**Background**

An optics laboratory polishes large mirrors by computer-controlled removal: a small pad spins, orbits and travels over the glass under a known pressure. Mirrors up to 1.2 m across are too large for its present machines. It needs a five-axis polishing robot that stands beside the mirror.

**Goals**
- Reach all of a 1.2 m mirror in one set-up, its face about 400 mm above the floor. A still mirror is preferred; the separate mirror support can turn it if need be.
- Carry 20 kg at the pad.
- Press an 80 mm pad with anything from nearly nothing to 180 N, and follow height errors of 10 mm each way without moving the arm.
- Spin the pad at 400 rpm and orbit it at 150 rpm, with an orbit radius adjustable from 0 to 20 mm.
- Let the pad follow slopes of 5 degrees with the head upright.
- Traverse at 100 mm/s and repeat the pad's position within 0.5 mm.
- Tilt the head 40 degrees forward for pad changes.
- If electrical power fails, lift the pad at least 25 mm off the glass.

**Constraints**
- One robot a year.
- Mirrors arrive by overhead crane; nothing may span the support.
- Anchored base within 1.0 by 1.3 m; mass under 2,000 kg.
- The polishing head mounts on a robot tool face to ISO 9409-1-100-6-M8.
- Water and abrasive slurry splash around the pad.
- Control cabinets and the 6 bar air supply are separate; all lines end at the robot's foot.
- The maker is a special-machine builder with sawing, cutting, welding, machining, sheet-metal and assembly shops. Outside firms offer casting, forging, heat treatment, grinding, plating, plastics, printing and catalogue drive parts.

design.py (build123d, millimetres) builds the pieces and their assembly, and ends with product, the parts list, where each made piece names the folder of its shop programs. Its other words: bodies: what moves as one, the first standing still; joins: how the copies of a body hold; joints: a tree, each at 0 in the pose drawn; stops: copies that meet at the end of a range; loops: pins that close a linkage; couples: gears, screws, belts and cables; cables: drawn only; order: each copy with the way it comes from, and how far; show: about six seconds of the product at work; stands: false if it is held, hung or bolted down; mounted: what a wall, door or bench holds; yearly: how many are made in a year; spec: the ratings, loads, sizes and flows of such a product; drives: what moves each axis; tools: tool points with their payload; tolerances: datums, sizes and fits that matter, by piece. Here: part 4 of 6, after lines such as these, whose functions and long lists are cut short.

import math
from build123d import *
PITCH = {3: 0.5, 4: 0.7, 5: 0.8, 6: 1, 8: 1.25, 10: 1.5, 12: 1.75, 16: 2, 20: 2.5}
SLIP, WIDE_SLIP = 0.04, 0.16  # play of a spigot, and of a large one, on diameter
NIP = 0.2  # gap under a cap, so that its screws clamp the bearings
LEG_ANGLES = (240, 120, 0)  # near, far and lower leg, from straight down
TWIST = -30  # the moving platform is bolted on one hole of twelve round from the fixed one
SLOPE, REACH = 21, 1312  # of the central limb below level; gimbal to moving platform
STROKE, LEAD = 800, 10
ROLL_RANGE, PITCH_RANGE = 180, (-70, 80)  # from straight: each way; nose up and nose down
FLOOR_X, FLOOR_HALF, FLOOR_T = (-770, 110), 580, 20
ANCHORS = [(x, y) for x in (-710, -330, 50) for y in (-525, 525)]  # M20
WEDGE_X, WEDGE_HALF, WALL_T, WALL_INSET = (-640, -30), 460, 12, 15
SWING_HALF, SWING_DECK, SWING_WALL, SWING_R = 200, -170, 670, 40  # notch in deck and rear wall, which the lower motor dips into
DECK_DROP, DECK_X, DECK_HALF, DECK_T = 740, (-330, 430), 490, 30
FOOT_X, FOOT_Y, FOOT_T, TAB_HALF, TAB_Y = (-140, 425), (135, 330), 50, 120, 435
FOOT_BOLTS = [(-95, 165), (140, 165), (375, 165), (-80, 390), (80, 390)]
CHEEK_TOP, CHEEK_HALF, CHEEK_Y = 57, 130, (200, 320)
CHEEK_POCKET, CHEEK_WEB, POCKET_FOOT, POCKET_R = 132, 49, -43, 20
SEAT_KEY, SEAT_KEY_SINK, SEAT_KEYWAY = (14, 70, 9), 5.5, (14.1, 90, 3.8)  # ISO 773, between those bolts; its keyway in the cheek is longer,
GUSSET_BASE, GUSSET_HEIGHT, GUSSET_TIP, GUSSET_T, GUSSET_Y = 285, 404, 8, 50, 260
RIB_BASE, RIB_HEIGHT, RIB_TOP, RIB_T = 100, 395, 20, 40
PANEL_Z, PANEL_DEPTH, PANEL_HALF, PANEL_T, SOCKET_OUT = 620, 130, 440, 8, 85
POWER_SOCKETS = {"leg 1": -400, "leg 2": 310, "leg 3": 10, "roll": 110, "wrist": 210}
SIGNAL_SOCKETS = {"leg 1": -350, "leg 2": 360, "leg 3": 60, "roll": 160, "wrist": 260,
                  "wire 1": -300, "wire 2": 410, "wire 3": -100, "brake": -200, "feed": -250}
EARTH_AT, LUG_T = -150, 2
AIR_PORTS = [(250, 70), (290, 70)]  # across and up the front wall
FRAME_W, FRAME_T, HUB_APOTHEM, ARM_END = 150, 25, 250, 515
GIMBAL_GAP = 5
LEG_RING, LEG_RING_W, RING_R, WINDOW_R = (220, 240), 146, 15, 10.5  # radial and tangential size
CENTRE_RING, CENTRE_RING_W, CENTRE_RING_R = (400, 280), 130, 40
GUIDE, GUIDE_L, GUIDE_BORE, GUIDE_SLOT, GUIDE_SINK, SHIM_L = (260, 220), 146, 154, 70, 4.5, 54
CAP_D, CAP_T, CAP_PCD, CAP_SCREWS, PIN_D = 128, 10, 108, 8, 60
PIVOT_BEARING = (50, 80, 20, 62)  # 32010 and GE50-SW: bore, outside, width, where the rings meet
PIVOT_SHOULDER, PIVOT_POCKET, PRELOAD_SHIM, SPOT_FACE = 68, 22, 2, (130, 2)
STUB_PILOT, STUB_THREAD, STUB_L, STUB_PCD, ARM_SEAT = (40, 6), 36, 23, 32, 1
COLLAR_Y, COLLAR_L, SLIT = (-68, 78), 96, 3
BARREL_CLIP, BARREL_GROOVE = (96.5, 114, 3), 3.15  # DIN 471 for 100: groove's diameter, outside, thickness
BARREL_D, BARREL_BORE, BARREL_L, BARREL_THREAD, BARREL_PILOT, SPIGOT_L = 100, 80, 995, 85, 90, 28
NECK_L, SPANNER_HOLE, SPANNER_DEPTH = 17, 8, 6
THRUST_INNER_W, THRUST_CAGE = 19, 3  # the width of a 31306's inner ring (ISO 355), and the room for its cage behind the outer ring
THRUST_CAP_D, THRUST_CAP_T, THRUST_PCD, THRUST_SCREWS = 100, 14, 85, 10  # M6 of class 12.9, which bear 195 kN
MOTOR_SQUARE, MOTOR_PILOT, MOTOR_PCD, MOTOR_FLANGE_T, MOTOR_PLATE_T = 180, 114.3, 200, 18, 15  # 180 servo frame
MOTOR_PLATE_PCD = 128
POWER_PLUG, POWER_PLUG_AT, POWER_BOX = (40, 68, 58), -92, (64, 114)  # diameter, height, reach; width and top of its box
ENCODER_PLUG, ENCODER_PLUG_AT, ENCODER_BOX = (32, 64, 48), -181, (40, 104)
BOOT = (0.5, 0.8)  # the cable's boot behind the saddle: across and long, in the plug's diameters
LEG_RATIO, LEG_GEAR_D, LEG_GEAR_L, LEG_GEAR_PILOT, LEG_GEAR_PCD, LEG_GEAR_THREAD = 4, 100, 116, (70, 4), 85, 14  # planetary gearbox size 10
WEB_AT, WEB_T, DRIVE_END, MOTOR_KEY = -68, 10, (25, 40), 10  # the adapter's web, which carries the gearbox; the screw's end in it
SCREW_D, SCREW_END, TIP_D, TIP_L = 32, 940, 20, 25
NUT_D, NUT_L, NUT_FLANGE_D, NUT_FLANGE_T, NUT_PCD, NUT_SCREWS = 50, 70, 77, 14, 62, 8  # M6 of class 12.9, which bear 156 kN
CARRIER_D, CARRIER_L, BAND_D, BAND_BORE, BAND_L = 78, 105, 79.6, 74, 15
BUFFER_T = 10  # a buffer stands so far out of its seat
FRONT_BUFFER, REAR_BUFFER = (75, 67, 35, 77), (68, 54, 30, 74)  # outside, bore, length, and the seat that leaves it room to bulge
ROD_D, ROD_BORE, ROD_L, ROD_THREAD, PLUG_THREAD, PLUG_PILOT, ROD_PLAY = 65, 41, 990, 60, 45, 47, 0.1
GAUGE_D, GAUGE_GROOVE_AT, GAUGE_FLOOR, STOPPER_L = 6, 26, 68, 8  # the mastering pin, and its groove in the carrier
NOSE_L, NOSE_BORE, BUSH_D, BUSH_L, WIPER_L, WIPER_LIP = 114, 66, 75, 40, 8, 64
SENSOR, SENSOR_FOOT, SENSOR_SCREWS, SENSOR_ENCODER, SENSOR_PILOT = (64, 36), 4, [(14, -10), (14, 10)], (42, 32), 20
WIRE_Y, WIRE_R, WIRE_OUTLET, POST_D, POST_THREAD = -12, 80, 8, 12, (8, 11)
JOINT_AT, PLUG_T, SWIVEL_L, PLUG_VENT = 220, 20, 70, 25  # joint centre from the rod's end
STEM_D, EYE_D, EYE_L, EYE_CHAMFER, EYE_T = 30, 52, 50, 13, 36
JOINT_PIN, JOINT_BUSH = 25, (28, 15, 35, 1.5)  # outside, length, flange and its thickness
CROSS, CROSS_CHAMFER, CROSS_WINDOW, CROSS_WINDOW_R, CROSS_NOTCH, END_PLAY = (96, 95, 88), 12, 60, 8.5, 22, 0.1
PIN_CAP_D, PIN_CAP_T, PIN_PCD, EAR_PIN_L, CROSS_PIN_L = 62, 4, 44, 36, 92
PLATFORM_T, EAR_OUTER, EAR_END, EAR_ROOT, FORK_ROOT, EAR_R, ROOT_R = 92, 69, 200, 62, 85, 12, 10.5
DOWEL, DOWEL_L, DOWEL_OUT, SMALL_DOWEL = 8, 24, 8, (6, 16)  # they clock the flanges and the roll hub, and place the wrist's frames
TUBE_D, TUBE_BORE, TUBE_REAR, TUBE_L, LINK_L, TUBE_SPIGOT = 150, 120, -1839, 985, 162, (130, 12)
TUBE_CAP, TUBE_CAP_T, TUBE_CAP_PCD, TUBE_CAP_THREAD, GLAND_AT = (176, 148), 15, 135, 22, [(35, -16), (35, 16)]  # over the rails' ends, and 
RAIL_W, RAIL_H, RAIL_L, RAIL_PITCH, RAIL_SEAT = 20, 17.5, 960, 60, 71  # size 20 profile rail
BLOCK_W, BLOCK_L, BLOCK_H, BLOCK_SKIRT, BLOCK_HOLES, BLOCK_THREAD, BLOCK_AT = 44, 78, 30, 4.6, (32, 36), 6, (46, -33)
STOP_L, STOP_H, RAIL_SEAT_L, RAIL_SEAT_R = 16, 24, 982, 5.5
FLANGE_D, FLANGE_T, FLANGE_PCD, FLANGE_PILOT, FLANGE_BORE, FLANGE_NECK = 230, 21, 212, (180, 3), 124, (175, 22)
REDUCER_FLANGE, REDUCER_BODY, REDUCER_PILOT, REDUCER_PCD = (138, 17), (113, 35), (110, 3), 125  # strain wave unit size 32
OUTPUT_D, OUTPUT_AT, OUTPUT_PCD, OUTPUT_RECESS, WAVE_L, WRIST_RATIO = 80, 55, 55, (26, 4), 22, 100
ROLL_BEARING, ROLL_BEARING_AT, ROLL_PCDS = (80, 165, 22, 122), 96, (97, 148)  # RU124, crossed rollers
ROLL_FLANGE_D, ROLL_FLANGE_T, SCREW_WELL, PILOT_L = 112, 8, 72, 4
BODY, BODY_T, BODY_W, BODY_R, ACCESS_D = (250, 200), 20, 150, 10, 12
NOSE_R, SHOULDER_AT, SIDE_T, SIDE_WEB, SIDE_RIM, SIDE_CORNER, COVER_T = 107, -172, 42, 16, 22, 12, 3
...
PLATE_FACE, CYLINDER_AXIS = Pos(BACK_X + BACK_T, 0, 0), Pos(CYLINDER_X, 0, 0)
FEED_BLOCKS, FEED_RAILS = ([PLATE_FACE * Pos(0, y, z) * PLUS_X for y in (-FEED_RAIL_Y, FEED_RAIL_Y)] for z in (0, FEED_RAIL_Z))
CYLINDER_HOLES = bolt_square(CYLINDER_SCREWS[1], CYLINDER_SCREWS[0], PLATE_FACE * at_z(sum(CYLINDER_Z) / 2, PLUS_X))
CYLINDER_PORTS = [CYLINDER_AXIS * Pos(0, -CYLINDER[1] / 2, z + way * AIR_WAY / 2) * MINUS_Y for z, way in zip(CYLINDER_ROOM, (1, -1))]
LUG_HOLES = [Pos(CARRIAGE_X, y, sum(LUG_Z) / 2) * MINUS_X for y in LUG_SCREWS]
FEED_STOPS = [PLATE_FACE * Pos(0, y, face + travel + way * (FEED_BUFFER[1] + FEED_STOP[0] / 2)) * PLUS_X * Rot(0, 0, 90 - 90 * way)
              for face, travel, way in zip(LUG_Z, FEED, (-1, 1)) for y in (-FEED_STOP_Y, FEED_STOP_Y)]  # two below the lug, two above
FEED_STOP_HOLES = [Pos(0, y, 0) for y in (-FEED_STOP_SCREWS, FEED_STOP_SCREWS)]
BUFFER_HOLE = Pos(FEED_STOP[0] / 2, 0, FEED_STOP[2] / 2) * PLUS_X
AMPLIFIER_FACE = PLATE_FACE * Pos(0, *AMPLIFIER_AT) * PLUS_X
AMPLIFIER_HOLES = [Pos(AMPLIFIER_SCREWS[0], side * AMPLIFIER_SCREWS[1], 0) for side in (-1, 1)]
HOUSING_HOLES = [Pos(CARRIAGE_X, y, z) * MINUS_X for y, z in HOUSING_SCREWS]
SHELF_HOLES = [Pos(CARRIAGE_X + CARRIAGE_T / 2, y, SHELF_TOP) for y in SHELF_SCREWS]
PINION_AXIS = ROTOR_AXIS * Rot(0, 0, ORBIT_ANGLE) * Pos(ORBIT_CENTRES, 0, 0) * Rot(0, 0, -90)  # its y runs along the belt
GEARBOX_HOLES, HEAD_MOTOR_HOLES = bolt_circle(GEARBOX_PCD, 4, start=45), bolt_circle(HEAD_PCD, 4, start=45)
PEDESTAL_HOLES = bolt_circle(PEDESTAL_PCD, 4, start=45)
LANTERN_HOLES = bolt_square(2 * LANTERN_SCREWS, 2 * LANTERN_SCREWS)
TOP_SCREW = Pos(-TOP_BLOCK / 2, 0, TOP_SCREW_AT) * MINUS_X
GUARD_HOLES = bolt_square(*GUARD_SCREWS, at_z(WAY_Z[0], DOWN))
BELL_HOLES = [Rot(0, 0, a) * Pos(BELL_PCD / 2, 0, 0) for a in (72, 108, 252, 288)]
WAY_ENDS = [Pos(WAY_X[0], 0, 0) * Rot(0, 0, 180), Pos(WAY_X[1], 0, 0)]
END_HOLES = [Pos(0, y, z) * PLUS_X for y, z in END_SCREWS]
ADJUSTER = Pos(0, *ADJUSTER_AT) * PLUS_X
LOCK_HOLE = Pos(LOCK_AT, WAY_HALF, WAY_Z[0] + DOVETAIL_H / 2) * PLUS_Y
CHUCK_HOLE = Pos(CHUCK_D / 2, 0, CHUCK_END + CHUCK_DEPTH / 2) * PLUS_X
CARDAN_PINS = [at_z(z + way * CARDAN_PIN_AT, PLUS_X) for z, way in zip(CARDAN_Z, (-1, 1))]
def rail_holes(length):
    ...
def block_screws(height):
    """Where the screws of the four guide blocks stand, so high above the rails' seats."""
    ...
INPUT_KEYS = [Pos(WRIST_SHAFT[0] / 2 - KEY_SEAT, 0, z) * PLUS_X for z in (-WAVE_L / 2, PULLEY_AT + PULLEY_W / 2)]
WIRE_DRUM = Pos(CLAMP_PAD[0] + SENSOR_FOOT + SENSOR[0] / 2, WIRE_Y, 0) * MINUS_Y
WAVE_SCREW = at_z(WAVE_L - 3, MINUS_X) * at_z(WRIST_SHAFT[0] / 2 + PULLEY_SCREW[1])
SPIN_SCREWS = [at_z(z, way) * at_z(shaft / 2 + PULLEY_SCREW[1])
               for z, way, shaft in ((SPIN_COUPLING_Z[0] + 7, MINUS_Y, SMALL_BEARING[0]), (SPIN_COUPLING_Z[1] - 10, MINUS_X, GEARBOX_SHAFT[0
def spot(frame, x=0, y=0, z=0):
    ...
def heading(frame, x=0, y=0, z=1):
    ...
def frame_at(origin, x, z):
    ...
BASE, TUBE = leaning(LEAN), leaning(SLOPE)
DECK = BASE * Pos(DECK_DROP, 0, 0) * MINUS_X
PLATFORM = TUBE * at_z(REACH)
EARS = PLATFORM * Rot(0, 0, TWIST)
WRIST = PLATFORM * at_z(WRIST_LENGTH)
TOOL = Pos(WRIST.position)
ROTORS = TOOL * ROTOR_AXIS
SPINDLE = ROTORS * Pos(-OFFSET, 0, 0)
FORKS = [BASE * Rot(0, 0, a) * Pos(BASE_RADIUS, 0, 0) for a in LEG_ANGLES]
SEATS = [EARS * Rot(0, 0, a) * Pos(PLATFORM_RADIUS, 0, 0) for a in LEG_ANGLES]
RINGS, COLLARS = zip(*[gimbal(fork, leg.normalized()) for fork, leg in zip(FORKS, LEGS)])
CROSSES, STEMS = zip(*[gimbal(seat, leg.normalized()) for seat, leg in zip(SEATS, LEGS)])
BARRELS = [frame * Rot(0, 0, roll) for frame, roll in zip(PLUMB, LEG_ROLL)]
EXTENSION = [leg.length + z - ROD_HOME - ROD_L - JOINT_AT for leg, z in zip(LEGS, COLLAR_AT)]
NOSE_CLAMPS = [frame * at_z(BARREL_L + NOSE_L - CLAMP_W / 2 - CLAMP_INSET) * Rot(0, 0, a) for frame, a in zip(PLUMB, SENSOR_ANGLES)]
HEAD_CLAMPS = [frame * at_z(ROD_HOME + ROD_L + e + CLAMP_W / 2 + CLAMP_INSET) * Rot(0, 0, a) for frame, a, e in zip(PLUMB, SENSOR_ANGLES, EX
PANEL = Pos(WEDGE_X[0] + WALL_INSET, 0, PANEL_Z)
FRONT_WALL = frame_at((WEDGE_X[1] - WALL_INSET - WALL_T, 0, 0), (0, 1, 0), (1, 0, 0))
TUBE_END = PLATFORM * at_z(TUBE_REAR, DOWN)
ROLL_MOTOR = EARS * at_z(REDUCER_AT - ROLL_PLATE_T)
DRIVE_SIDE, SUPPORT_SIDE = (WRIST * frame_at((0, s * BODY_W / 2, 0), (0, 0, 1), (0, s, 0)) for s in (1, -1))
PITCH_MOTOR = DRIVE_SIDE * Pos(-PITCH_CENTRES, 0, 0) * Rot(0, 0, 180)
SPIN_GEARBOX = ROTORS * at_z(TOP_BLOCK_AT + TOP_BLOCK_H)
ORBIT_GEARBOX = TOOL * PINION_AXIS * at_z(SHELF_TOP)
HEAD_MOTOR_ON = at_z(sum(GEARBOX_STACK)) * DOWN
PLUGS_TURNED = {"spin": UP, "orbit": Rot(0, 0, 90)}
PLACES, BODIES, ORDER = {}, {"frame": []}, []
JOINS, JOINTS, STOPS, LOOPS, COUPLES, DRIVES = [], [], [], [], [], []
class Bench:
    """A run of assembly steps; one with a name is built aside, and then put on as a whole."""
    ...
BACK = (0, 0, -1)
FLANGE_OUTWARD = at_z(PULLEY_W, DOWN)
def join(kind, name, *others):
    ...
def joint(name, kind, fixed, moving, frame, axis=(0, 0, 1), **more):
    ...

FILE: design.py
def closing_pin(bodies, eyes):
    """A pin that closes a loop in space; it bears in two eyes."""
    LOOPS.extend({"between": bodies, "at": eye.position, "axis": heading(eye)} for eye in eyes)


def pivots(bench, faces, cones, body, piece="Trunnion"):
    """A shim and a trunnion pin, slid by hand through each face into a bearing's inner ring, and its eight screws.
    The shim is found dry; then the degreased journal is set in the ring with medium-strength anaerobic retaining compound (Loctite 641), which fills the play and cures under the preload."""
    for face, cone in zip(faces, cones):
        top = face * at_z(PRELOAD_SHIM + CAP_T)
        bench.fit("Preload shim", face, body, travel=30)
        bench.fit(piece, face * at_z(PRELOAD_SHIM), body, travel=90, glue=[cone])
        bench.screws(6, 16, sunk(on(top, CAP_HOLES), 6), body, "Painted screw")
        if piece == "Trunnion":
            bench.fit("Grease nipple", top, body, travel=20)


def pivot_bearings(bench, faces, inner, outer, seat, piece="Pivot bearing"):
    """Each in its blind seat, with the seal stuck on with grease."""
    cones = []
    for face in faces:
        cones.append(bench.bearing(piece, face * at_z(-PIVOT_BEARING[2]), inner, outer, seat, travel=30))
        bench.fit("Pivot seal", face, inner, travel=20)
    return cones


def fork_pivots(bench, fork, ring):
    """Through each fork arm go a stub axle, a seal and a self-aligning bearing, which the cap presses home."""
    for face in on(fork, across(LEG_RING[1], PLUS_Y)):
        seat, spot_face = face * at_z(GIMBAL_GAP + ARM_SEAT), face * at_z(GIMBAL_GAP + FRAME_T - SPOT_FACE[1])
        axle = bench.fit("Stub axle", face, ring, travel=70)
        bench.fit("Pivot seal", seat * DOWN, ring, BACK, 40)
        join("press", axle, bench.bearing("Spherical bearing", seat, ring, "frame", travel=40))
        bench.fit("Cap shim", spot_face, "frame", travel=30)
        bench.fit("Pivot cap", spot_face * at_z(PRELOAD_SHIM), "frame", travel=30)
        bench.screws(6, 16, sunk(on(spot_face * at_z(PRELOAD_SHIM + CAP_T), CAP_HOLES), 6), "frame", "Painted screw")


def build_stand(bench):
    stand = Bench("stand")
    floor = stand.fit("Floor plate", UP, "frame")
    sides = [stand.fit("Side wall", Pos(0, y, 0) * MINUS_Y, "frame", (0, 1, 0), weld=[floor]) for y in (WALL_T - WEDGE_HALF, WEDGE_HALF)]
    stand.fit("Front wall", FRONT_WALL, "frame", weld=[floor, *sides])
    rear = stand.fit("Rear wall", frame_at((PANEL.position.X, 0, 0), (0, 1, 0), (1, 0, 0)), "frame", BACK, weld=[floor, *sides])
    stand.fit("Connector plate", PANEL, "frame", (-1, 0, 0), weld=[rear])
    stand.fit("Deck", DECK * at_z(-DECK_T), "frame", weld=sides)
    bench.mount(stand, UP)
    anchors = bench.unit([("Anchor", Pos(x, y, FLOOR_T), "frame") for x, y in ANCHORS], UP, travel=60)
    for side, name in ((1, "Far foot"), (-1, "Near foot")):
        cheek = Bench(name.replace("foot", "cheek").lower())
        foot = cheek.fit(name, DECK, "frame")
        post = cheek.fit("Cheek", BASE * Rot(90 - 90 * side, 0, 0), "frame", (-1, 0, 0), weld=[foot])
        cheek.fit("Gusset", DECK * Pos(CHEEK_HALF, side * (GUSSET_Y + GUSSET_T / 2) + GUSSET_T / 2, FOOT_T) * MINUS_Y, "frame", (1, 1, 0), weld=[foot, post])
        cheek.fit("Rib", DECK * Pos(-side * RIB_T / 2, side * CHEEK_Y[1], FOOT_T) * Rot(0, 0, 90 * side) * MINUS_Y, "frame", (1, 1, 0), weld=[foot, post])
        bench.mount(cheek, DECK)
        bench.screws(16, 60, sunk([DECK * Pos(x, side * y, FOOT_T) for x, y in FOOT_BOLTS], 16), "frame")
    for piece, sockets in (("Power socket", POWER_SOCKETS), ("Signal socket", SIGNAL_SOCKETS)):
        bench.unit([("Wrist socket" if y == POWER_SOCKETS["wrist"] else piece, PANEL * Pos(-SOCKET_OUT, y, 0) * DOWN, "frame") for y in sockets.values()], DOWN, travel=40)
    bench.fit("Earth lug", PANEL * EARTH_HOLE, "frame", travel=20)
    bench.screws(8, 10, [PANEL * EARTH_HOLE * at_z(LUG_T)], "frame")
    bench.unit([("Air fitting", FRONT_WALL * Pos(y, z, WALL_T), "frame") for y, z in AIR_PORTS], FRONT_WALL, travel=40)
    return [floor, *anchors]


def build_central_limb():
    """The welded tube with its rails, in the guide housing, in the centre ring.
    The tube is welded and stress-relieved at 580 C; only then are its rail seats milled, and its flange faced and drilled true to them."""
    limb, rear = Bench("central limb"), PLATFORM * at_z(TUBE_REAR)
    last = limb.fit("Rail tube", rear, "platform")
    for piece, place in (("Link tube", rear * at_z(TUBE_L)), ("Sleeve neck", PLATFORM), ("Sleeve", PLATFORM), ("Sleeve flange", EARS * at_z(FLANGE_JOINT))):
        last = limb.fit(piece, place, "platform", weld=[last])
    for side in RAIL_SIDES:
        rail = rear * side * Pos(RAIL_L / 2, 0, 0)
        limb.fit("Rail", rail, "platform")
        limb.screws(5, 20, on(rail * at_z(RAIL_H - 8.5), rail_holes(RAIL_L)), "platform")
        stop = limb.fit("Rail stop", rear * side * Pos(STOP_AT, 0, 0), "platform")
        limb.screws(6, 25, sunk([rear * side * Pos(STOP_AT, 0, STOP_H)], 6), "platform")
        front_block, _ = [limb.fit("Guide block", TUBE * side * Pos(x, 0, 0), "guide", (-1, 0, 0), TUBE_L) for x in BLOCK_AT]
    housing = limb.fit("Guide housing", TUBE, "guide", BACK, TUBE_L)
    for side in RAIL_SIDES:
        for x in BLOCK_AT:
            limb.fit("Guide shim", TUBE * side * Pos(x, 0, BLOCK_H), "guide", (math.copysign(1, x), 0, 0), 100)
    for side in (0, 8):
        limb.screws(5, 30, on(TUBE, block_screws(GUIDE[0] / 2 - RAIL_SEAT - GUIDE_SINK))[side:side + 8], "guide")
    for turn in (0, 180):
        buffer = limb.fit("Guide buffer", TUBE * Rot(0, 0, turn) * at_z(-GUIDE_L / 2 - BUFFER_T), "guide", (0, 1, 0), glue=[housing])
    cap = limb.fit("Tube cap", TUBE_END, "platform")
    limb.screws(8, 25, sunk(on(TUBE_END * at_z(TUBE_CAP_T), TUBE_CAP_HOLES), 8), "platform")
    limb.unit([("Gland", TUBE_END * Pos(x, y, TUBE_CAP_T), "platform") for x, y in GLAND_AT], TUBE_END, travel=30)
    cones = pivot_bearings(limb, on(TUBE, across(GUIDE[1], PLUS_Y)), "centre ring", "guide", housing)
    ring = limb.fit("Centre ring", BASE, "centre ring", tuple(heading(BASE.inverse() * TUBE, *BACK)), TUBE_L)
    pivots(limb, on(BASE, across(CENTRE_RING[1], PLUS_Y)), cones, "centre ring")
    travel = [-REACH - TUBE_REAR - RAIL_L + BLOCK_AT[0] + BLOCK_L / 2, -REACH - TUBE_REAR - GUIDE_L / 2 - BUFFER_T]
    # Straight ahead, the tube's cap meets the guide's buffers when the upper legs are about 720 out and the lower one about 620; a leg has the rest of its stroke when the limb is tilted.
    joint("centre yaw", "hinge", "frame", "centre ring", BASE, (1, 0, 0))
    joint("centre pitch", "hinge", "centre ring", "guide", BASE, (0, 1, 0))
    joint("extension", "slide", "guide", "platform", TUBE, range=travel)
    STOPS.extend({"joint": "extension", "at": at, "between": pair} for at, pair in zip(travel, ([stop, front_block], [cap, buffer])))
    return limb, pivot_bearings(limb, on(BASE, across(CENTRE_RING[0], PLUS_X)), "frame", "centre ring", ring, "Spherical bearing")


def build_fixed_platform(bench):
    """Its bars are welded unbored and stress-relieved at 580 C; then each pair of bores is cut in line and spot-faced, and the two seats are milled.
    It is keyed and screwed to the cheeks while their feet are still slack, and the feet are then shimmed to the deck."""
    # This weldment and the central limb are cut on a boring mill; each piece's program holds its own share of those cuts
    frame = Bench("fixed platform")
    walls = []
    for angle, piece in zip(range(0, 360, 60), ("Pivot wall", "Seat wall", "Hub wall", "Pivot wall", "Hub wall", "Seat wall")):
        place = BASE * Rot(0, 0, angle) * (DOWN if angle > 240 else UP)
        walls.append(frame.fit(piece, place, "frame", (1, 0, 0), weld=walls[-1:] + walls[:angle == 300]))
    for fork, angle in zip(FORKS, LEG_ANGLES):
        for face in across(2 * ARM_INNER, PLUS_Y):
            frame.fit("Fork arm", fork * face, "frame", (1, 0, 0), weld=[walls[angle // 60]])
    for side, wall in ((UP, walls[1]), (DOWN, walls[5])):
        frame.fit("Seat key", BASE * side * SEAT * SEAT_KEY_AT * at_z(-SEAT_KEY_SINK), "frame", travel=20, press=[wall])
    limb, cones = build_central_limb()
    frame.mount(limb, TUBE, travel=TUBE_L)
    pivots(frame, on(BASE, across(2 * (HUB_APOTHEM - SPOT_FACE[1]), PLUS_X)), cones, "frame", "Long trunnion")
    for n, fork in enumerate(FORKS, 1):
        frame.mount(build_leg(n), fork, (1, 0, 0), 400)
        fork_pivots(frame, fork, f"ring {n}")
        joint(f"leg {n} outer", "hinge", "frame", f"ring {n}", fork, (0, 1, 0))
    bench.mount(frame, BASE, (-1, 0, 0), 700)
    for side in (UP, DOWN):
        bench.screws(16, 60, sunk(on(BASE * side * SEAT * Pos(SEAT_X + CHEEK_WEB, 0, 0), SEAT_HOLES), 16), "frame")


def joint_pins(bench, piece, faces, body, travel, screw):
    for face in faces:
        bench.fit(piece, face, body, travel=travel)
        bench.screws(5, 12, on(face * at_z(PIN_CAP_T), PIN_HOLES), body, screw)


def reducer(bench, place, turn, fixed, output, rotor, way):
    """A strain wave unit whose output is turned so far from its housing; its wave generator is keyed and screwed to the shaft first."""
    wave = bench.fit("Wave generator", place, rotor, way)
    bench.screws(*PULLEY_SCREW, [place * WAVE_SCREW], rotor, "Set screw")
    _, cup = bench.unit([("Circular spline", place, fixed), ("Flexspline", place * Rot(0, 0, turn), output)], place, way)
    return cup, wave


def build_moving_platform(bench):
    platform, drive = Bench("moving platform"), Bench("roll drive")
    star = platform.fit("Moving platform", EARS, "platform")
    for hole, face in zip(PLATFORM_DOWELS, (UP, DOWN)):
        platform.fit("Dowel", EARS * hole * face * at_z(PLATFORM_T / 2 + DOWEL_OUT - DOWEL_L), "platform", travel=40, press=[star])
    platform.fit("Roll hub", EARS, "platform")
    seat = EARS * at_z(ROLL_BEARING_AT)
    platform.screws(8, 55, sunk(on(seat, ROLL_HUB_HOLES), 8), "platform")
    platform.unit([("Roll bearing inner", seat * Rot(0, 0, -TWIST), "wrist"), ("Roll bearing outer", seat, "platform")], seat)
    platform.screws(5, 25, sunk(on(seat * at_z(ROLL_BEARING[2]), ROLL_OUTER_HOLES), 5), "platform")
    shaft = platform.fit("Roll shaft", PLATFORM, "wrist", travel=120)
    platform.dowel("Small dowel", WRIST * at_z(WRIST_BACK - ROLL_FLANGE_T + 1) * ROLL_DOWEL, "wrist", shaft)
    motor = drive.unit([("Wrist motor", ROLL_MOTOR, "platform"), ("Wrist rotor", ROLL_MOTOR, "roll rotor")], ROLL_MOTOR)
    drive.fit("Roll motor plate", ROLL_MOTOR, "platform")
    drive.screws(6, 20, on(ROLL_MOTOR * at_z(-10, DOWN), WRIST_MOTOR_HOLES), "platform")
    cup, wave = reducer(drive, EARS * at_z(REDUCER_AT), -TWIST, "platform", "wrist", "roll rotor", (0, 0, 1))
    platform.mount(drive, EARS, BACK)
    platform.screws(10, 25, on(PLATFORM * at_z(REDUCER_AT + OUTPUT_AT + KNUCKLE_WEB), OUTPUT_HOLES), "wrist")
    platform.screws(6, 45, on(ROLL_MOTOR * DOWN, REDUCER_HOLES), "platform")
    platform.fit("Platform flange", EARS * at_z(FLANGE_JOINT), "platform", BACK, 250)
    platform.screws(8, 45, sunk(on(EARS * at_z(FLANGE_JOINT + FLANGE_PILOT[1] + 1, DOWN), PLATFORM_HOLES), 8), "platform")
    bench.mount(platform, EARS, travel=300)
    for k, place in enumerate(on(EARS * at_z(FLANGE_JOINT - FLANGE_T, DOWN), FLANGE_HOLES)):
        bench.screws(6, 30, [place], "platform", "Painted screw")
        if k % 4 == 0:  # it lies under a leg
            bench.by_way_of(place, (0, 0, 40), (0, 400, 0))
    for n, (seat, place) in enumerate(zip(SEATS, CROSSES), 1):
        cross = Bench(f"cross {n}")
        eye = cross.fit("Cross block", place, f"cross {n}")
        for face in on(place, across(CROSS[1], PLUS_Y)):
            cross.fit("Joint bush", face, f"cross {n}", travel=30, press=[eye])
        bench.mount(cross, place)
        bench.by_way_of(place, (0, 0, 64), (6, 0, 8), (150, 0, 0))
        joint_pins(bench, "Ear pin", on(seat, across(2 * EAR_OUTER, PLUS_Y)), "platform", 50, "Painted countersunk screw")
        joint_pins(bench, "Cross pin", [place * across(CROSS[0], PLUS_X)[0]], f"cross {n}", 110, "Countersunk screw")
        joint(f"leg {n} cross", "hinge", "platform", f"cross {n}", seat, (0, 1, 0))
    joint("roll", "hinge", "platform", "wrist", PLATFORM, range=[-ROLL_RANGE, ROLL_RANGE])
    joint("roll rotor", "hinge", "platform", "roll rotor", ROLL_MOTOR)
    COUPLES.append({"follows": "roll rotor", "drive": "roll", "ratio": -WRIST_RATIO, "between": [wave, cup], "unit": True})
    DRIVES.append({"joint": "roll", "by": motor, "rated": 170, "peak": 430, "speed": 60, "brake": True})

def build_leg(n):
    """A servo cylinder in its gimbal ring, built on the bench."""
    barrel, rod, screw, rotor, stem = (f"{part} {n}" for part in ("barrel", "rod", "screw", "rotor", "stem"))
    at, out, collar_at, stem_at = BARRELS[n - 1], EXTENSION[n - 1], COLLARS[n - 1], STEMS[n - 1]
    leg, ram, carrier, thrust, gearing, motor, nose, swivel = (Bench(f"{part} {n}") for part in ("leg", "ram", "carrier", "thrust bearing", "gearing", "motor", "nose", "swivel"))

    tube = leg.fit("Lower barrel" if n == 3 else "Barrel", at, barrel)
    leg.fit("Barrel clip", collar_at * at_z(COLLAR_L / 2), barrel, BACK, 400, snap=[tube])
    collar = leg.fit("Collar", collar_at, barrel, BACK, 400, clamp=[tube])
    leg.fit("Barrel clip", collar_at * at_z(-COLLAR_L / 2 - BARREL_CLIP[2]), barrel, BACK, 300, snap=[tube])
    leg.screws(12, 50, on(collar_at * Pos(-PINCH_SEAT, 0, 0), PINCH_HOLES), barrel)
    cones = pivot_bearings(leg, on(collar_at, across(2 * COLLAR_X, PLUS_X)), f"ring {n}", barrel, collar)
    leg.fit("Leg ring", RINGS[n - 1], f"ring {n}", tuple(heading(RINGS[n - 1].inverse() * at, *BACK)), 450)
    pivots(leg, on(RINGS[n - 1], across(LEG_RING[0], PLUS_X)), cones, f"ring {n}")
    leg.fit("Breather", at * BREATHER_HOLE * at_z(-0.5), barrel, travel=20)
    leg.fit("Gauge stopper", at * GAUGE_HOLE * at_z(-STOPPER_L), barrel, travel=20, press=[tube])

    nut_at = at * at_z(NUT_HOME + out)
    spindle, nut = ram.unit([("Ball screw", at, screw), ("Ball nut", nut_at, rod)], at)
    ram.fit("Grease nipple", nut_at * NUT_NIPPLE * at_z(-0.5), rod, travel=20)
    piston = carrier.fit("Carrier", nut_at * at_z(NUT_FLANGE_T), rod)
    for z, way in ((0, BACK), (CARRIER_L - BAND_L, (0, 0, 1))):
        carrier.fit("Guide band", nut_at * at_z(NUT_FLANGE_T + z), rod, way, 30, press=[piston])
    carrier.fit("Rod key", nut_at * at_z(NUT_FLANGE_T) * ROD_KEY_AT, rod, travel=20)
    ram.mount(carrier, at, travel=STROKE)
    ram.screws(6, 20, sunk(on(nut_at * DOWN, NUT_HOLES), 6), rod)
    ram.fit("Tip bush", at * at_z(SCREW_END), screw)
    ram.screws(8, 20, [at * at_z(SCREW_END + TIP_L + 5)], screw)
    ram.fit("Rod", at * at_z(ROD_HOME + out), rod, travel=STROKE)
    leg.mount(ram, at, travel=BARREL_L + 150)

    housing = thrust.fit("Bearing housing", at, barrel)
    for side, way in ((UP, BACK), (DOWN, (0, 0, 1))):
        thrust.bearing("Thrust bearing", at * at_z(THRUST_MIDDLE, side), screw, barrel, housing, way)
    thrust.fit("Bearing cap", at * at_z(THRUST_AT, DOWN), barrel)
    thrust.screws(6, 20, sunk(on(at * at_z(THRUST_AT - THRUST_CAP_T, DOWN), THRUST_HOLES), 6), barrel)
    rear_buffer = thrust.fit("Rear buffer", at * at_z(NUT_HOME - REAR_BUFFER[2]), barrel, glue=[housing])
    leg.mount(thrust, at, BACK, 160)
    leg.fit("Screw spacer", at * at_z(LOCKNUT_AT), screw, BACK)
    leg.fit("Locknut", at * at_z(LOCKNUT_AT, DOWN), screw)
    leg.fit("Screw key", at * SCREW_KEY_AT, screw, travel=20, press=[spindle])
    gearing.fit("Adapter", at * at_z(ADAPTER_AT), barrel)
    gears = at * at_z(LEG_GEAR_AT, DOWN)
    _, output, sun = gearing.unit([("Leg gearbox", gears, barrel), ("Leg gearbox output", gears, screw), ("Leg gearbox sun", gears, rotor)], gears, travel=150)
    gearing.screws(8, 20, on(at * at_z(WEB_AT), LEG_GEAR_HOLES), barrel)
    leg.mount(gearing, at, BACK, 200)
    leg.screws_round(8, 25, on(at * at_z(-NECK_L), ADAPTER_HOLES), barrel)
    flange = at * at_z(MOTOR_AT)
    leg.fit("Motor plate", flange, barrel, BACK)
    leg.screws(6, 20, sunk(bolt_circle(MOTOR_PLATE_PCD, 6, flange * DOWN), 6), barrel)

    servo = motor.unit([("Leg motor", flange, barrel), ("Leg rotor", flange, rotor)], flange)
    for piece, place in zip(("Power plug", "Encoder plug"), PLUGS):
        motor.fit(piece, flange * place, barrel, travel=30)
    leg.mount(motor, at, BACK, 150)
    leg.screws(12, 50, on(flange * at_z(-MOTOR_FLANGE_T, DOWN), MOTOR_HOLES), barrel)
    for place in on(flange * at_z(MOTOR_PLATE_T), MOTOR_HOLES):
        leg.fit("Nyloc M12", place, barrel, travel=30)

    front = at * at_z(BARREL_L)
    cap = nose.fit("Nose", front, barrel)
    nose.fit("Rod bush", front * at_z(NOSE_L - WIPER_L - BUSH_L), barrel, press=[cap])
    nose.fit("Wiper", front * at_z(NOSE_L - WIPER_L), barrel, press=[cap])
    front_buffer = nose.fit("Buffer", front * at_z(-SPIGOT_L - BUFFER_T), barrel, BACK, glue=[cap])
    leg.mount(nose, at, travel=500)

    end = at * at_z(ROD_HOME + out + ROD_L)
    plug = leg.fit("Rod plug", end, rod)
    cup = swivel.fit("Swivel housing", end * at_z(PLUG_T), rod)
    swivel.bearing("Thrust bearing", end * at_z(SWIVEL_FRONT, DOWN), stem, rod, cup, BACK)
    swivel.fit("Swivel seal", end * at_z(PLUG_T + SWIVEL_L, DOWN), rod, BACK, 20, press=[cup])
    eye = swivel.fit("Stem", stem_at, stem)
    swivel.fit("Swivel spacer", end * at_z(SWIVEL_REAR + THRUST_INNER_W), stem, BACK, 60)
    swivel.bearing("Thrust bearing", end * at_z(SWIVEL_REAR), stem, rod, cup, BACK)
    swivel.fit("Locknut", end * at_z(SWIVEL_REAR, DOWN), stem)
    for face in on(stem_at, across(EYE_T, PLUS_X)):
        swivel.fit("Joint bush", face, stem, travel=30, press=[eye])
    leg.mount(swivel, at)
    leg.screws_round(6, 25, sunk(on(end * DOWN, THRUST_HOLES), 6), rod)
    for place, body, grips in ((NOSE_CLAMPS[n - 1], barrel, cap), (HEAD_CLAMPS[n - 1], rod, plug)):
        leg.fit("Sensor clamp", place, body, travel=600, clamp=[grips])
        leg.screws(5, 20, [place * CLAMP_HOLE], body)
    sensor = NOSE_CLAMPS[n - 1]
    draw_wire = leg.unit([("Wire drum", sensor, barrel), ("Wire encoder", sensor * WIRE_DRUM * at_z(SENSOR[1] / 2), barrel)], sensor, (1, 0, 0), 30)
    join("press", *draw_wire)  # it is sold with the encoder screwed to the drum's case
    leg.screws(4, 12, on(sensor * Pos(SENSOR_FOOT, 0, 0), SENSOR_HOLES), barrel)
    leg.fit("Wire post", HEAD_CLAMPS[n - 1] * POST_HOLE, rod, travel=20)

    name = f"leg {n}"
    joint(name + " inner", "hinge", f"ring {n}", barrel, collar_at, (1, 0, 0))
    # The range is the cylinder's own stroke. The three legs only move together: the controller, checked by the limit monitor, keeps each leg within
    # 45 degrees of the fixed platform's axis, which leaves the central limb 36 to 40, and less where a limb nears the stand. That shared limit isn't in the range
    joint(name, "slide", barrel, rod, front, range=[-out, STROKE - out])
    joint(name + " screw", "hinge", barrel, screw, at)
    joint(name + " rotor", "hinge", barrel, rotor, flange)
    joint(name + " swivel", "hinge", rod, stem, end * at_z((SWIVEL_REAR + SWIVEL_FRONT) / 2))
    closing_pin([stem, f"cross {n}"], on(stem_at, across(EYE_T - JOINT_BUSH[1], PLUS_X)))
    COUPLES.append({"follows": name + " screw", "drive": name, "ratio": -360 / LEAD, "between": [spindle, nut], "unit": True})
    COUPLES.append({"follows": name + " rotor", "drive": name + " screw", "ratio": LEG_RATIO, "between": [sun, output], "unit": True})
    STOPS.extend([{"joint": name, "at": -out, "between": [nut, rear_buffer]}, {"joint": name, "at": STROKE - out, "between": [piston, front_buffer]}])
    # 18.6 and 45 N m through 4:1 at 97 % and a lead of 10 at 90 % give 40.8 and 98.7 kN; 3000 rpm give 125 mm/s. Nut, thrust bearings and their screws bear that peak standing.
    # The bearing's cap is good for the rated force only, so the drivers hold each leg to 40.8 kN.
    # Weight and payload ask 5.5 kN of a leg as drawn, and 11 kN at the edge of the 45 degrees; more than the rated force only past 75 degrees, which the links block.
    DRIVES.append({"joint": name, "by": servo, "rated": 40000, "peak": 40800, "speed": 125, "brake": True})
    return leg


PLUGS = [Pos(-box[1], 0, z) * MINUS_X * Rot(0, 0, turn) for box, z, turn in ((POWER_BOX, POWER_PLUG_AT, 0), (ENCODER_BOX, ENCODER_PLUG_AT, 30))]


def build_wrist(bench):
    drive, shaft = Bench("pitch drive"), Bench("input shaft")
    body = bench.fit("Wrist body", WRIST, "wrist")
    bench.screws(5, 40, on(WRIST * at_z(WRIST_BACK + BODY_T), ROLL_INNER_HOLES), "wrist")
    for side in (DRIVE_SIDE, SUPPORT_SIDE):
        for x, y in SIDE_DOWELS:
            bench.dowel("Dowel", side * Pos(x, y, DOWEL_OUT - DOWEL_L), "wrist", body)

    frame = drive.fit("Drive frame", DRIVE_SIDE, "wrist")
    cone = drive.bearing("Input bearing", DRIVE_SIDE * at_z(REDUCER_PILOT[1]), "pitch input", "wrist", frame, BACK)
    retainer = DRIVE_SIDE * at_z(REDUCER_PILOT[1], DOWN)
    drive.fit("Retainer", retainer, "wrist", travel=20)
    drive.screws(4, 8, on(retainer * at_z(RETAINER_T), RETAINER_HOLES), "wrist", "Button screw")
    spindle = shaft.fit("Input shaft", DRIVE_SIDE, "pitch input")
    for key in INPUT_KEYS[:1]:
        shaft.fit("Shaft key", DRIVE_SIDE * key, "pitch input", travel=20, press=[spindle])
    drive.mount(shaft, DRIVE_SIDE, BACK)
    join("press", spindle, cone)
    drive.fit("Circlip", DRIVE_SIDE * at_z(CIRCLIP_AT), "pitch input", travel=40, snap=[spindle])
    drive.fit("Shaft key", DRIVE_SIDE * INPUT_KEYS[1], "pitch input", travel=20, press=[spindle])
    cup, wave = reducer(drive, DRIVE_SIDE * DOWN, SLOPE, "wrist", "head", "pitch input", (0, 0, 1))
    drive.screws(6, 30, on(DRIVE_SIDE * DOWN * at_z(REDUCER_FLANGE[1]), REDUCER_HOLES), "wrist")
    knuckle = drive.fit("Knuckle", TOOL, "head", (0, -1, 0))
    drive.screws(10, 25, on(TOOL * Pos(0, BODY_W / 2 - OUTPUT_AT - KNUCKLE_WEB, 0) * MINUS_Y, OUTPUT_HOLES), "head")
    cones = pivot_bearings(drive, [TOOL * Pos(0, KNUCKLE_Y[0], 0) * MINUS_Y], "wrist", "head", knuckle)
    stop_pin = drive.dowel("Stop pin", TOOL * STOP_HOLE * at_z(-STOP_DEPTH), "head", knuckle)
    motor = drive.unit([("Wrist motor", PITCH_MOTOR, "wrist"), ("Wrist rotor", PITCH_MOTOR, "pitch rotor")], PITCH_MOTOR, BACK)
    drive.screws(6, 35, on(PITCH_MOTOR * at_z(SIDE_WEB), WRIST_MOTOR_HOLES), "wrist", "Button screw")
    nuts = on(PITCH_MOTOR * at_z(-10, DOWN), WRIST_MOTOR_HOLES)
    drive.unit([("Nyloc M6", place, "wrist") for place in nuts], nuts[0], travel=20)
    wheel = drive.pulley("Pitch pulley", DRIVE_SIDE * at_z(PULLEY_AT), "pitch input")
    belt = drive.belt("Pitch belt", DRIVE_SIDE * Pos(-PITCH_CENTRES, 0, PULLEY_AT), "wrist")
    pinion = drive.pulley("Pitch pulley", PITCH_MOTOR * at_z(PULLEY_AT) * FLANGE_OUTWARD, "pitch rotor", BACK)
    bench.mount(drive, DRIVE_SIDE, travel=250)
    support = bench.fit("Support frame", SUPPORT_SIDE, "wrist")
    for side in (DRIVE_SIDE, SUPPORT_SIDE):
        bench.screws(8, 50, sunk([side * Pos(x, y, SIDE_T) for x, y in SIDE_SCREWS], 8), "wrist")
    pivots(bench, [SUPPORT_SIDE * at_z(SIDE_WEB)], cones, "wrist")
    for side in (DRIVE_SIDE, SUPPORT_SIDE):
        bench.fit("Wrist cover", side * at_z(SIDE_T), "wrist", travel=30)
        bench.screws(5, 12, [side * Pos(x, y, SIDE_T + COVER_T) for x, y in COVER_SCREWS], "wrist", "Button screw")
    bench.fit("Junction box", WRIST * JUNCTION_FACE, "wrist")
    bench.screws(5, 12, on(WRIST * JUNCTION_FACE * at_z(4), JUNCTION_HOLES), "wrist")
    bench.cable_clamp(WRIST * WRIST_CLIP, "wrist")
    bench.dowel("Dowel", TOOL * Pos(KNUCKLE_END + DOWEL_OUT - DOWEL_L, 0, 0) * FLANGE_DOWEL, "head", knuckle)
    flange = bench.fit("Tool flange", TOOL * Pos(KNUCKLE_END, 0, 0) * PLUS_X, "head")
    bench.screws(8, 25, sunk(on(TOOL * Pos(TOOL_FACE, 0, 0), KNUCKLE_HOLES), 8), "head")
    bench.dowel("Dowel", TOOL * Pos(TOOL_FACE + DOWEL_OUT - DOWEL_L, 0, 0) * PLUS_X * TOOL_DOWEL, "head", flange)

    joint("pitch", "hinge", "wrist", "head", TOOL, (0, 1, 0), range=[SLOPE + end for end in PITCH_RANGE])
    STOPS.extend({"joint": "pitch", "at": SLOPE + end + way * OVERRUN, "between": [stop_pin, support]} for end, way in zip(PITCH_RANGE, (-1, 1)))
    joint("pitch input", "hinge", "wrist", "pitch input", DRIVE_SIDE)
    joint("pitch rotor", "hinge", "wrist", "pitch rotor", PITCH_MOTOR)
    COUPLES.extend([{"follows": "pitch input", "drive": "pitch", "ratio": -WRIST_RATIO, "between": [wave, cup], "unit": True},
                    {"follows": "pitch rotor", "drive": "pitch input", "between": [pinion, wheel], "belt": belt}])
    DRIVES.append({"joint": "pitch", "by": motor, "rated": 170, "peak": 430, "speed": 60, "brake": True})


def gearbox(bench, place, name, output):
    """A planetary gearbox on the carriage, for the joint of that name; gives its output shaft and its sun."""
    parts = [(piece, place, "carriage") for piece in ("Gearbox front", "Gearbox ring", "Gearbox adapter")]
    shaft, sun = bench.unit([*parts, ("Gearbox output", place, output), ("Gearbox sun", place, name + " rotor")], place)[3:]
    joint(name + " rotor", "hinge", "carriage", name + " rotor", place)
    COUPLES.append({"follows": name + " rotor", "drive": output, "ratio": GEARBOX_RATIO, "between": [sun, shaft], "unit": True})
    return shaft, sun


def head_motor(bench, place, name, sun, **rating):
    flange = place * HEAD_MOTOR_ON
    motor = bench.unit([("Head motor", flange * PLUGS_TURNED[name], "carriage"), ("Head rotor", flange, name + " rotor")], place)
    join("press", motor[1], sun)  # the gearbox's own clamp ring grips the motor's shaft
    bench.screws(4, 16, on(flange * at_z(-7, DOWN), HEAD_MOTOR_HOLES), "carriage")
    DRIVES.append({"joint": name, "by": motor, **rating})

def build_head(bench):
    """The pad spins on a spindle that orbits with the drum; an air cylinder carries both rotors on a load cell, and feeds them down onto the work."""
    rotors, eccentric, quill, orbit, pedestal, stack, feed = map(Bench, ("rotors", "eccentric", "spindle", "orbit drive", "pedestal", "spin drive", "feed drive"))
    low, high = DRUM_HOUSING_Z
    width = SMALL_BEARING[2]

    rotors.fit("Carriage", TOOL, "carriage")
    housing = rotors.fit("Drum housing", TOOL, "carriage", (1, 0, 0))
    rotors.screws(8, 20, sunk(on(TOOL, HOUSING_HOLES), 8), "carriage")
    lug = rotors.fit("Feed lug", TOOL, "carriage", (-1, 0, 0))
    rotors.screws(6, 30, sunk([TOOL * hole * at_z(LUG_DEPTH) for hole in LUG_HOLES], 6), "carriage")
    rotors.bearing("Drum bearing", ROTORS * at_z(low), "drum", "carriage", housing, BACK)
    rotors.fit("Drum", ROTORS, "drum", BACK, 200)
    rotors.fit("Drum spacer", ROTORS * at_z(low + DRUM_BEARING[2]), "drum", travel=160)
    rotors.bearing("Drum bearing", ROTORS * at_z(high - DRUM_BEARING[2]), "drum", "carriage", housing, travel=80)
    rotors.fit("Drum nut", ROTORS * at_z(high), "drum")
    wheel = rotors.pulley("Drum pulley", ROTORS * at_z(ORBIT_PULLEY_Z), "drum")

    eccentric.fit("Dovetail way", ROTORS, "drum")
    slide = eccentric.fit("Slide", SPINDLE, "slide", (1, 0, 0), 150)
    plates = [eccentric.fit("End plate", ROTORS * end, "drum", (1, 0, 0)) for end in WAY_ENDS]
    for end in WAY_ENDS:
        eccentric.screws(5, 16, on(ROTORS * end * Pos(END_PLATE_T, 0, 0), END_HOLES), "drum")
    nyloc, = eccentric.unit([("Nyloc M5", ROTORS * Pos(WAY_X[1] - END_PLAY, 0, 0) * ADJUSTER * DOWN, "adjuster")], ROTORS, BACK, 30)
    adjuster = eccentric.fit("Adjusting screw", ROTORS * Pos(WAY_X[1] + END_PLATE_T, 0, 0) * ADJUSTER, "adjuster", travel=60)
    flank = DOVETAIL_MOUTH - SLIDE_PLAY + (DOVETAIL_H / 2 + 2.4) / math.tan(math.radians(DOVETAIL_ANGLE))
    lock, = eccentric.screws(6, 25, [ROTORS * LOCK_HOLE * at_z(flank + 25 - WAY_HALF)], "drum", "Set screw")
    rotors.mount(eccentric, ROTORS, BACK)
    rotors.screws(5, 25, sunk(on(ROTORS * at_z(WAY_Z[0], DOWN), BELL_HOLES), 5), "drum")

    quill_body = quill.fit("Quill", SPINDLE, "slide")
    cones = [quill.bearing("Small bearing", SPINDLE * at_z(z), "spindle", "slide", quill_body, way) for z, way in ((QUILL_Z[0] + SEAL_W, BACK), (QUILL_Z[1] - width, (0, 0, 1)))]
    quill.fit("Shaft seal", SPINDLE * at_z(QUILL_Z[0]), "slide", BACK, 20, press=[quill_body])
    spindle = quill.fit("Spindle", SPINDLE, "spindle", BACK, 160, press=cones)
    lower, upper = SPINDLE * at_z(CARDAN_Z[0]), ROTORS * at_z(CARDAN_Z[1])
    along = (upper.position - lower.position).normalized()
    bar, tube = frame_at(lower.position, Vector(0, 1, 0).cross(along), along), frame_at(upper.position, Vector(0, 1, 0).cross(along), -along)
    yoke, *_, upper_yoke = quill.unit([("Cardan yoke", lower * DOWN, "spindle"), ("Cardan cross", bar, "lower cross"), ("Cardan bar", bar, "cardan bar"),
                                       ("Cardan tube", tube, "cardan tube"), ("Cardan cross", tube, "upper cross"), ("Cardan yoke", upper, "spin")], SPINDLE, travel=40)
    quill.fit("Cross dowel", SPINDLE * CARDAN_PINS[0] * at_z(-CARDAN_PIN[1] / 2), "spindle", travel=40, press=[yoke, spindle])
    spin_shaft = quill.fit("Spin shaft", ROTORS, "spin", travel=40)
    quill.fit("Cross dowel", ROTORS * CARDAN_PINS[1] * at_z(-CARDAN_PIN[1] / 2), "spin", travel=40, press=[upper_yoke, spin_shaft])
    rotors.mount(quill, SPINDLE)
    rotors.by_way_of(SPINDLE, (0, 0, -110), (-OFFSET * 0.75, 0, 0), (0, 0, -400))
    belt = rotors.belt("Orbit belt", ROTORS * at_z(ORBIT_PULLEY_Z) * Rot(0, 0, ORBIT_ANGLE), "carriage")
    rotors.by_way_of(ROTORS, (0, 0, 250))

    orbit.fit("Shelf", TOOL, "carriage")
    _, sun = gearbox(orbit, ORBIT_GEARBOX, "orbit", "orbit pinion")
    washers = on(ORBIT_GEARBOX * at_z(-SHELF_T, DOWN), GEARBOX_HOLES)
    orbit.unit([("Washer M5", place, "carriage") for place in washers], washers[0], travel=10)
    orbit.screws(5, 20, [place * at_z(1) for place in washers], "carriage", "Button screw")
    pinion = orbit.pulley("Orbit pulley", TOOL * PINION_AXIS * at_z(ORBIT_PULLEY_Z) * FLANGE_OUTWARD, "orbit pinion")
    rotors.mount(orbit, ROTORS, travel=250)
    rotors.screws(6, 16, sunk(on(TOOL, SHELF_HOLES), 6), "carriage")
    head_motor(rotors, ORBIT_GEARBOX, "orbit", sun, rated=17, peak=30, speed=1200)  # the driver limits the peak to what the belt bears

    seat = pedestal.fit("Pedestal", ROTORS, "carriage")
    cones = [pedestal.bearing("Small bearing", ROTORS * at_z(z), "spin", "carriage", seat, way) for z, way in ((SHELF_TOP - 3, BACK), (PEDESTAL_TOP - PILOT_L - width, (0, 0, 1)))]
    rotors.mount(pedestal, ROTORS, travel=200)
    join("glue", spin_shaft, *cones)
    rotors.fit("Column", ROTORS, "carriage", travel=160)
    rotors.screws(5, 80, sunk(on(ROTORS * at_z(PEDESTAL_TOP + COLUMN_FOOT[1]), PEDESTAL_HOLES), 5), "carriage")
    rotors.fit("Lantern", ROTORS * at_z(COLUMN_TOP), "carriage")

    _, sun = gearbox(stack, SPIN_GEARBOX, "spin", "spin")
    stack.fit("Spin coupling", ROTORS, "spin", BACK)
    stack.screws(*PULLEY_SCREW, [ROTORS * SPIN_SCREWS[1]], "spin", "Set screw")
    stack.fit("Top block", ROTORS * at_z(TOP_BLOCK_AT), "carriage", BACK, 120)
    stack.screws(5, 70, sunk(on(ROTORS * at_z(TOP_BLOCK_AT, DOWN), GEARBOX_HOLES), 5), "carriage")
    stack.screws(5, 12, [ROTORS * at_z(TOP_BLOCK_AT) * TOP_SCREW], "carriage")
    head_motor(stack, SPIN_GEARBOX, "spin", sun, rated=5.7, peak=17, speed=3000)  # the driver trips, and the pad is lifted, when it asks over 6 N m for 0.1 s
    rotors.mount(stack, ROTORS)
    for hole in LANTERN_HOLES:
        rotors.screws(5, 75, sunk([ROTORS * at_z(COLUMN_TOP, DOWN) * hole], 5), "carriage")
        rotors.by_way_of(ROTORS, (0, 0, -85), (math.copysign(150, hole.position.X), 0, 0))
    rotors.screws(*PULLEY_SCREW, [ROTORS * SPIN_SCREWS[0]], "spin", "Set screw")

    bench.fit("Back plate", TOOL, "head", (1, 0, 0))
    bench.screws(8, 25, sunk(on(TOOL * Pos(BACK_X + BACK_T, 0, 0) * PLUS_X, TOOL_HOLES), 8), "head")
    for rail, guide in zip(on(TOOL, FEED_RAILS), on(TOOL, FEED_BLOCKS)):
        bench.fit("Feed rail", rail, "head")
        bench.screws(5, 20, on(rail * at_z(RAIL_H - 8.5), rail_holes(FEED_RAIL_L)), "head")
        bench.fit("Feed block", guide, "carriage", (-1, 0, 0), 150)
    buffers = []
    for stop in on(TOOL, FEED_STOPS):
        bench.fit("Feed stop", stop, "head")
        bench.screws(5, 30, sunk(on(stop * at_z(FEED_STOP[2]), FEED_STOP_HOLES), 5), "head")
        buffers.append(bench.fit("Feed buffer", stop * BUFFER_HOLE, "head", travel=15))
    cylinder = feed.unit([("Air cylinder", TOOL, "head"), ("Piston", TOOL * CYLINDER_AXIS, "carriage")], TOOL)
    feed.fit("Throttle", TOOL * CYLINDER_PORTS[0], "head", travel=20)
    feed.fit("Holding valve", TOOL * CYLINDER_PORTS[0] * at_z(THROTTLE[1]), "head", travel=20)
    feed.fit("Floating joint", TOOL * CYLINDER_AXIS * at_z(JOINT_Z), "carriage", travel=20)
    feed.fit("Load cell", TOOL * CYLINDER_AXIS * at_z(CELL_Z), "carriage", travel=20)
    bench.mount(feed, TOOL, (1, 0, 0))
    bench.screws(5, 50, sunk([TOOL * hole * at_z(CYLINDER[0]) for hole in CYLINDER_HOLES], 5), "head")
    bench.fit("Amplifier", TOOL * AMPLIFIER_FACE, "head")
    bench.screws(5, 30, on(TOOL * AMPLIFIER_FACE * at_z(AMPLIFIER[2]), AMPLIFIER_HOLES), "head")
    bench.mount(rotors, TOOL, (1, 0, 0))
    bench.screws(5, 16, sunk([TOOL * guide * at_z(BLOCK_H + CARRIAGE_T) * hole for guide in FEED_BLOCKS for hole in BLOCK_PATTERN], 5), "carriage")
    bench.screws(8, 30, [TOOL * CYLINDER_AXIS * at_z(LUG_Z[1])], "carriage")
    bench.fit("Orbit guard", ROTORS, "drum", BACK, 200)
    bench.screws(5, 16, on(ROTORS * at_z(-GUARD_GRIP), GUARD_HOLES), "drum")
    bench.by_way_of(ROTORS, (0, 0, -100))
    bench.fit("Slinger", SPINDLE * at_z(GUARD_Z[0] - NIP - SLINGER[1]), "slide", BACK, 130, press=[quill_body])
    bench.cable_clamp(TOOL * HEAD_CLIP, "head")
    cover = Bench("head cover")
    half = cover.fit("Head cover", TOOL, "head")
    cover.fit("Head cover", TOOL * at_z(sum(BOX_Z), DOWN), "head", (0, -1, 0), weld=[half])
    bench.mount(cover, TOOL, (1, 0, 0), 300)
    for side in (0, 1):
        bench.screws(4, 10, [TOOL * hole * at_z(BOX_T) for hole in BOX_HOLES[side::2]], "head", "Button screw")
    bench.fit("Splash plate", TOOL, "head", BACK, 150)
    bench.screws(4, 10, [TOOL * hole * at_z(BOX_T) for hole in SPLASH_HOLES], "head", "Button screw")

    pad, flat = Bench("pad"), (SMALL_BEARING[0] - SLIP) / 2 - FLAT
    backing = pad.fit("Pad", SPINDLE * at_z(PAD_Z + FACING_T), "pad")
    pad.fit("Pad facing", SPINDLE * at_z(PAD_Z), "pad", BACK, glue=[backing])
    stem = pad.fit("Pad stem", SPINDLE, "spindle")
    pad.dowel("Drive pin", SPINDLE * at_z(BALL_Z, PLUS_X) * at_z(-DRIVE_PIN[1] / 2), "spindle", stem)
    pad.fit("Pad sleeve", SPINDLE * at_z(PAD_TOP - PAD_HUB[1]), "pad", glue=[backing])
    bench.mount(pad, SPINDLE, BACK, 50)
    bench.screws(6, 8, [SPINDLE * CHUCK_HOLE * at_z(flat + 8 - CHUCK_D / 2)], "spindle", "Set screw")

    joint("feed", "slide", "head", "carriage", TOOL * FEED_BLOCKS[0] * MINUS_X, range=list(FEED))
    joint("orbit", "hinge", "carriage", "drum", ROTORS)
    joint("orbit pinion", "hinge", "carriage", "orbit pinion", ORBIT_GEARBOX)
    joint("spin", "hinge", "carriage", "spin", ROTORS * at_z(SHELF_TOP))
    travel = [OFFSET - OFFSET_MAX, OFFSET]
    joint("adjuster", "hinge", "drum", "adjuster", ROTORS * Pos(WAY_X[1], 0, 0) * ADJUSTER, range=[-mm * 360 / PITCH[5] for mm in travel[::-1]])
    joint("offset", "slide", "drum", "slide", SPINDLE * at_z(WAY_Z[0]), (1, 0, 0), range=travel, holds_by=[lock, slide])
    joint("spindle", "hinge", "slide", "spindle", SPINDLE * at_z(QUILL_Z[1]))
    joint("pad", "ball", "spindle", "pad", SPINDLE * at_z(BALL_Z), range={"tilt": [-PAD_TILT, PAD_TILT], "lean": [-PAD_TILT, PAD_TILT], "turn": [-PAD_TURN, PAD_TURN]}, holds_by="load")
    joint("upper cross", "hinge", "spin", "upper cross", upper, (0, 1, 0))
    joint("cardan swing", "hinge", "upper cross", "cardan tube", tube, (1, 0, 0))
    joint("cardan length", "slide", "cardan tube", "cardan bar", tube, range=[-2, 2])
    joint("lower cross", "hinge", "cardan bar", "lower cross", bar, (1, 0, 0))
    closing_pin(["lower cross", "spindle"], on(lower, across(CARDAN_D - 7, PLUS_Y)))
    COUPLES.extend([{"follows": "orbit pinion", "drive": "orbit", "between": [pinion, wheel], "belt": belt},
                    {"follows": "offset", "drive": "adjuster", "ratio": -PITCH[5] / 360, "between": [slide, adjuster]}])
    STOPS.extend({"joint": "feed", "at": at, "between": [lug, buffer]} for at, buffer in zip(FEED, buffers[::2]))
    STOPS.extend({"joint": "offset", "at": at, "between": [slide, end]} for at, end in zip(travel, (plates[0], nyloc)))
    DRIVES.append({"joint": "feed", "by": cylinder, "rated": 480, "peak": 560, "speed": 50})  # the cylinder's lift at 6 and at 7 bar


def build_robot():
    bench = Bench()
    mounted = build_stand(bench)
    build_fixed_platform(bench)
    build_moving_platform(bench)
    build_wrist(bench)
    build_head(bench)
    return mounted


MOUNTED = build_robot()


def copies(name, piece):
    return [place * piece for place in PLACES[name]]


# Cables; each runs from a plug, by way of points that ride on a body, to another plug

# The cabinet with the isolator, breakers, contactors, 24 V supply, controller and drivers stands apart; its cables plug into the tops of the stand's couplers, with their live contacts sleeved.
# 400 V three-phase, 32 A, from the isolator through two contactors in series: drivers 1 to 3 (12 A rated, 28 A peak each).
# 200 V three-phase, 16 A, from a transformer behind the same contactors: drivers 4 and 5 (4.4 A, 13 A peak), 6 and 7 (2.8 A, 8.5 A peak).
# 24 V, 10 A, with a battery: controller, the drivers' logic, brakes (1 A a leg, 0.4 A a wrist axis, each from its driver's brake output), draw-wire encoders, the feed's amplifier, air valve and regulator. 5 V: motor encoders, from their drivers.
# Legs 1 to 3: drivers 1 to 3; 4 x 2.5 + 2 x 1 mm2 (motor, earth, brake) from the power socket, three shielded pairs from the signal socket.
# Roll: driver 4; 4 x 1 + 2 x 0.5 mm2 and three shielded pairs, through the central tube.
# Pitch, spin and orbit: drivers 5 to 7; 12 x 1.5 mm2 from the twelve-pole wrist socket and six shielded pairs to the junction box, and from there a power and an encoder cable to each motor.
# Pitch brake: driver 5's brake output, by the brake lead to the junction box. Load cell and position transmitter: by the amplifier and the feed lead to two 4 to 20 mA inputs.
# Draw-wire encoders: SSI inputs 1 to 3 of a limit monitor, which also reads drivers 4 and 5. It trips 5 mm plus 0.12 s of travel before any buffer (20 mm at full speed), and likewise
# before the end of a gimbal's or the wrist's range; over the last 60 before a buffer the drivers hold a leg to 25 mm/s and 25 kN, and the monitor trips above 1500 rpm.
# A key switch and a hold-to-run button override the trip at 5 mm/s, to drive out of it;
# with the arm in a sling, the same key frees one brake at a time.
# The five axes have multi-turn absolute encoders and need no homing. They are mastered once, and after a motor or gearbox is changed: each leg by a 6 mm gauge pin through its barrel
# into the carrier's groove, 25 out (to 0.02, which is 0.08 at the pad), the pitch on its stop, the roll by a level on the wrist.
# Air at 6 bar feeds the cylinder by two 8 mm hoses. Below the piston, a precision regulator behind a check valve and a 5 l reservoir holds 3.6 bar on 804 mm2: 290 N at every height, against the
# carriage's 250. Above it, a 3/2 valve and a proportional regulator put 0.6 to 3.5 bar on 691 mm2, which press the pad with 0 to 200 N; the load cell closes that loop, and the arm keeps the feed at 0.
# Without current the valve vents the upper side, and the reservoir lifts the pad. The rotors run only within 15 of the feed's 0, and a pressure switch stops the robot under 5 bar.
# The two-channel stop button on the console and the limit monitor start a safe stop 1: the pad is lifted, the drivers ramp down and hold, and the brakes close; safe-torque-off and both contactors follow 0.5 s later, and only then does the fence's gate unlock. Its two-channel switch keeps both off until the gate is locked again and the drives are reset from outside.
# A power cut starts the same stop on the battery and the drivers' common DC link. If a driver itself fails, the arm sinks up to 6 at the pad before the brakes hold, and the feed gives way by 50.
# Earth: each motor by its own core; the stand by the cabinet's 16 mm2 lead, on the lug of the connector plate.
# Where a cable passes a link outside a plug, gland or clamp, it rests on it or is held by a tie that isn't drawn
CABLES = []


def by(body, *points, frame=UP, shift=(0, 0, 0)):
    return [(body, spot(frame, *point) + shift) for point in points]


def heading_by(body, *places):
    """Points that a cable passes along their z."""
    return [(body, place.position, heading(place)) for place in places]


def clamped(body, clamp, y, way=PLUS_X):
    return heading_by(body, *[clamp * Pos(0, y, CLIP_LEVEL) * way * at_z(side * CLIP[0] / 2) for side in (-1, 1)])


def cable(d, start, way, end, finish="black rubber"):
    """start and end are (body, frame); a cable leaves each along that frame's z."""
    points = [start[1].position, *(stop[1] for stop in way), end[1].position]
    runs = [(b - a).normalized() for a, b in zip(points, points[1:])]
    middle = [[*stop, (before + after).normalized()][:3] for stop, before, after in zip(way, runs, runs[1:])]
    CABLES.append({"d": d, "finish": finish, "through": [[start[0], points[0], heading(start[1])], *middle, [end[0], points[-1], -heading(end[1])]]})


def to_panel(d, start, way, name, power=False, **look):
    """Over the deck's rear edge, beside the lower motor's notch, and by a spare loop up into the plug of that name."""
    y, height = (POWER_SOCKETS[name], POWER_SOCKET[1]) if power else (SIGNAL_SOCKETS[name], SIGNAL_SOCKET[1])
    lane = math.copysign(SWING_HALF + 20 + abs(y) / 2, y)
    loop = (by("frame", (90, lane, 402), (-20, lane, 392), (-135, lane, 310), (-215, lane, 90), frame=PANEL)
            + heading_by("frame", *on(PANEL * Pos(-SOCKET_OUT, y, -200), [Pos(-160, 0, 0) * DOWN, Pos(-80, 0, -80) * PLUS_X, UP])))
    cable(d, start, way + loop, ("frame", PANEL * Pos(-SOCKET_OUT, y, -height) * DOWN), **look)


def run_leg_cables():
    """Power and encoder cables hang in free loops from each motor; the draw-wire encoders have thin leads."""
    ways = [((-190, -510, 1930), (-215, -370, 1900), (-270, -295, 1780), (-292, -285, 1600), (-301, -280, 1420), (-335, -290, 1220), (-440, -380, 1050)),
            ((-200, 540, 1900), (-215, 520, 1720), (-256, 490, 1380), (-390, 380, 1090)),
            ((-490, 40, 1290), (-455, 130, 1200), (-400, 205, 1110), (-445, 222, 1025))]
    for n, (barrel, way) in enumerate(zip(BARRELS, ways), 1):
        power, encoder = (barrel * at_z(MOTOR_AT) * place * Pos(plug[2] + BOOT[1] * plug[0], 0, plug[1]) * PLUS_X for place, plug in zip(PLUGS, (POWER_PLUG, ENCODER_PLUG)))
        to_panel(POWER_CABLE, (f"barrel {n}", power), by("frame", *way), f"leg {n}", power=True)
        beside = by(f"barrel {n}", (4, 42, -62), (8, 30, 5), frame=power)
        to_panel(SIGNAL_CABLE, (f"barrel {n}", encoder), beside + by("frame", *way, shift=(4, 22, 0)), f"leg {n}")
    ways = [by("frame", (770, -300, 1425), (640, -340, 1385), (520, -350, 1335), (370, -360, 1385), (200, -380, 1420)) + by("frame", (30, -345, 40), (110, -330, -90), (480, -330, -140), frame=BASE),
            by("frame", (650, 380, 1150), (450, 390, 1150), (250, 380, 1280)) + by("frame", (100, 335, 100), (150, 335, -110), (500, 370, -150), frame=BASE),
            by("frame", (510, -110, 755), (317, -110, 722), (150, -100, 760), (-60, -100, 740), (-300, -100, 800), (-490, -105, 915), (-535, -190, 975))]
    for n, (nose, head, way) in enumerate(zip(NOSE_CLAMPS, HEAD_CLAMPS, ways), 1):
        lead = nose * WIRE_DRUM * Pos(0, -SENSOR_ENCODER[0] / 2, SENSOR[1] / 2 + SENSOR_ENCODER[1] * 0.7) * MINUS_Y
        to_panel(LEAD_D, (f"barrel {n}", lead), way, f"wire {n}", finish="#77756f rubber")
        cable(WIRE, (f"barrel {n}", nose * Pos(WIRE_R, WIRE_Y, SENSOR[0] / 2 + WIRE_OUTLET)), [], (f"rod {n}", head * Pos(WIRE_R, WIRE_Y, -POST_D / 2) * DOWN), "steel")
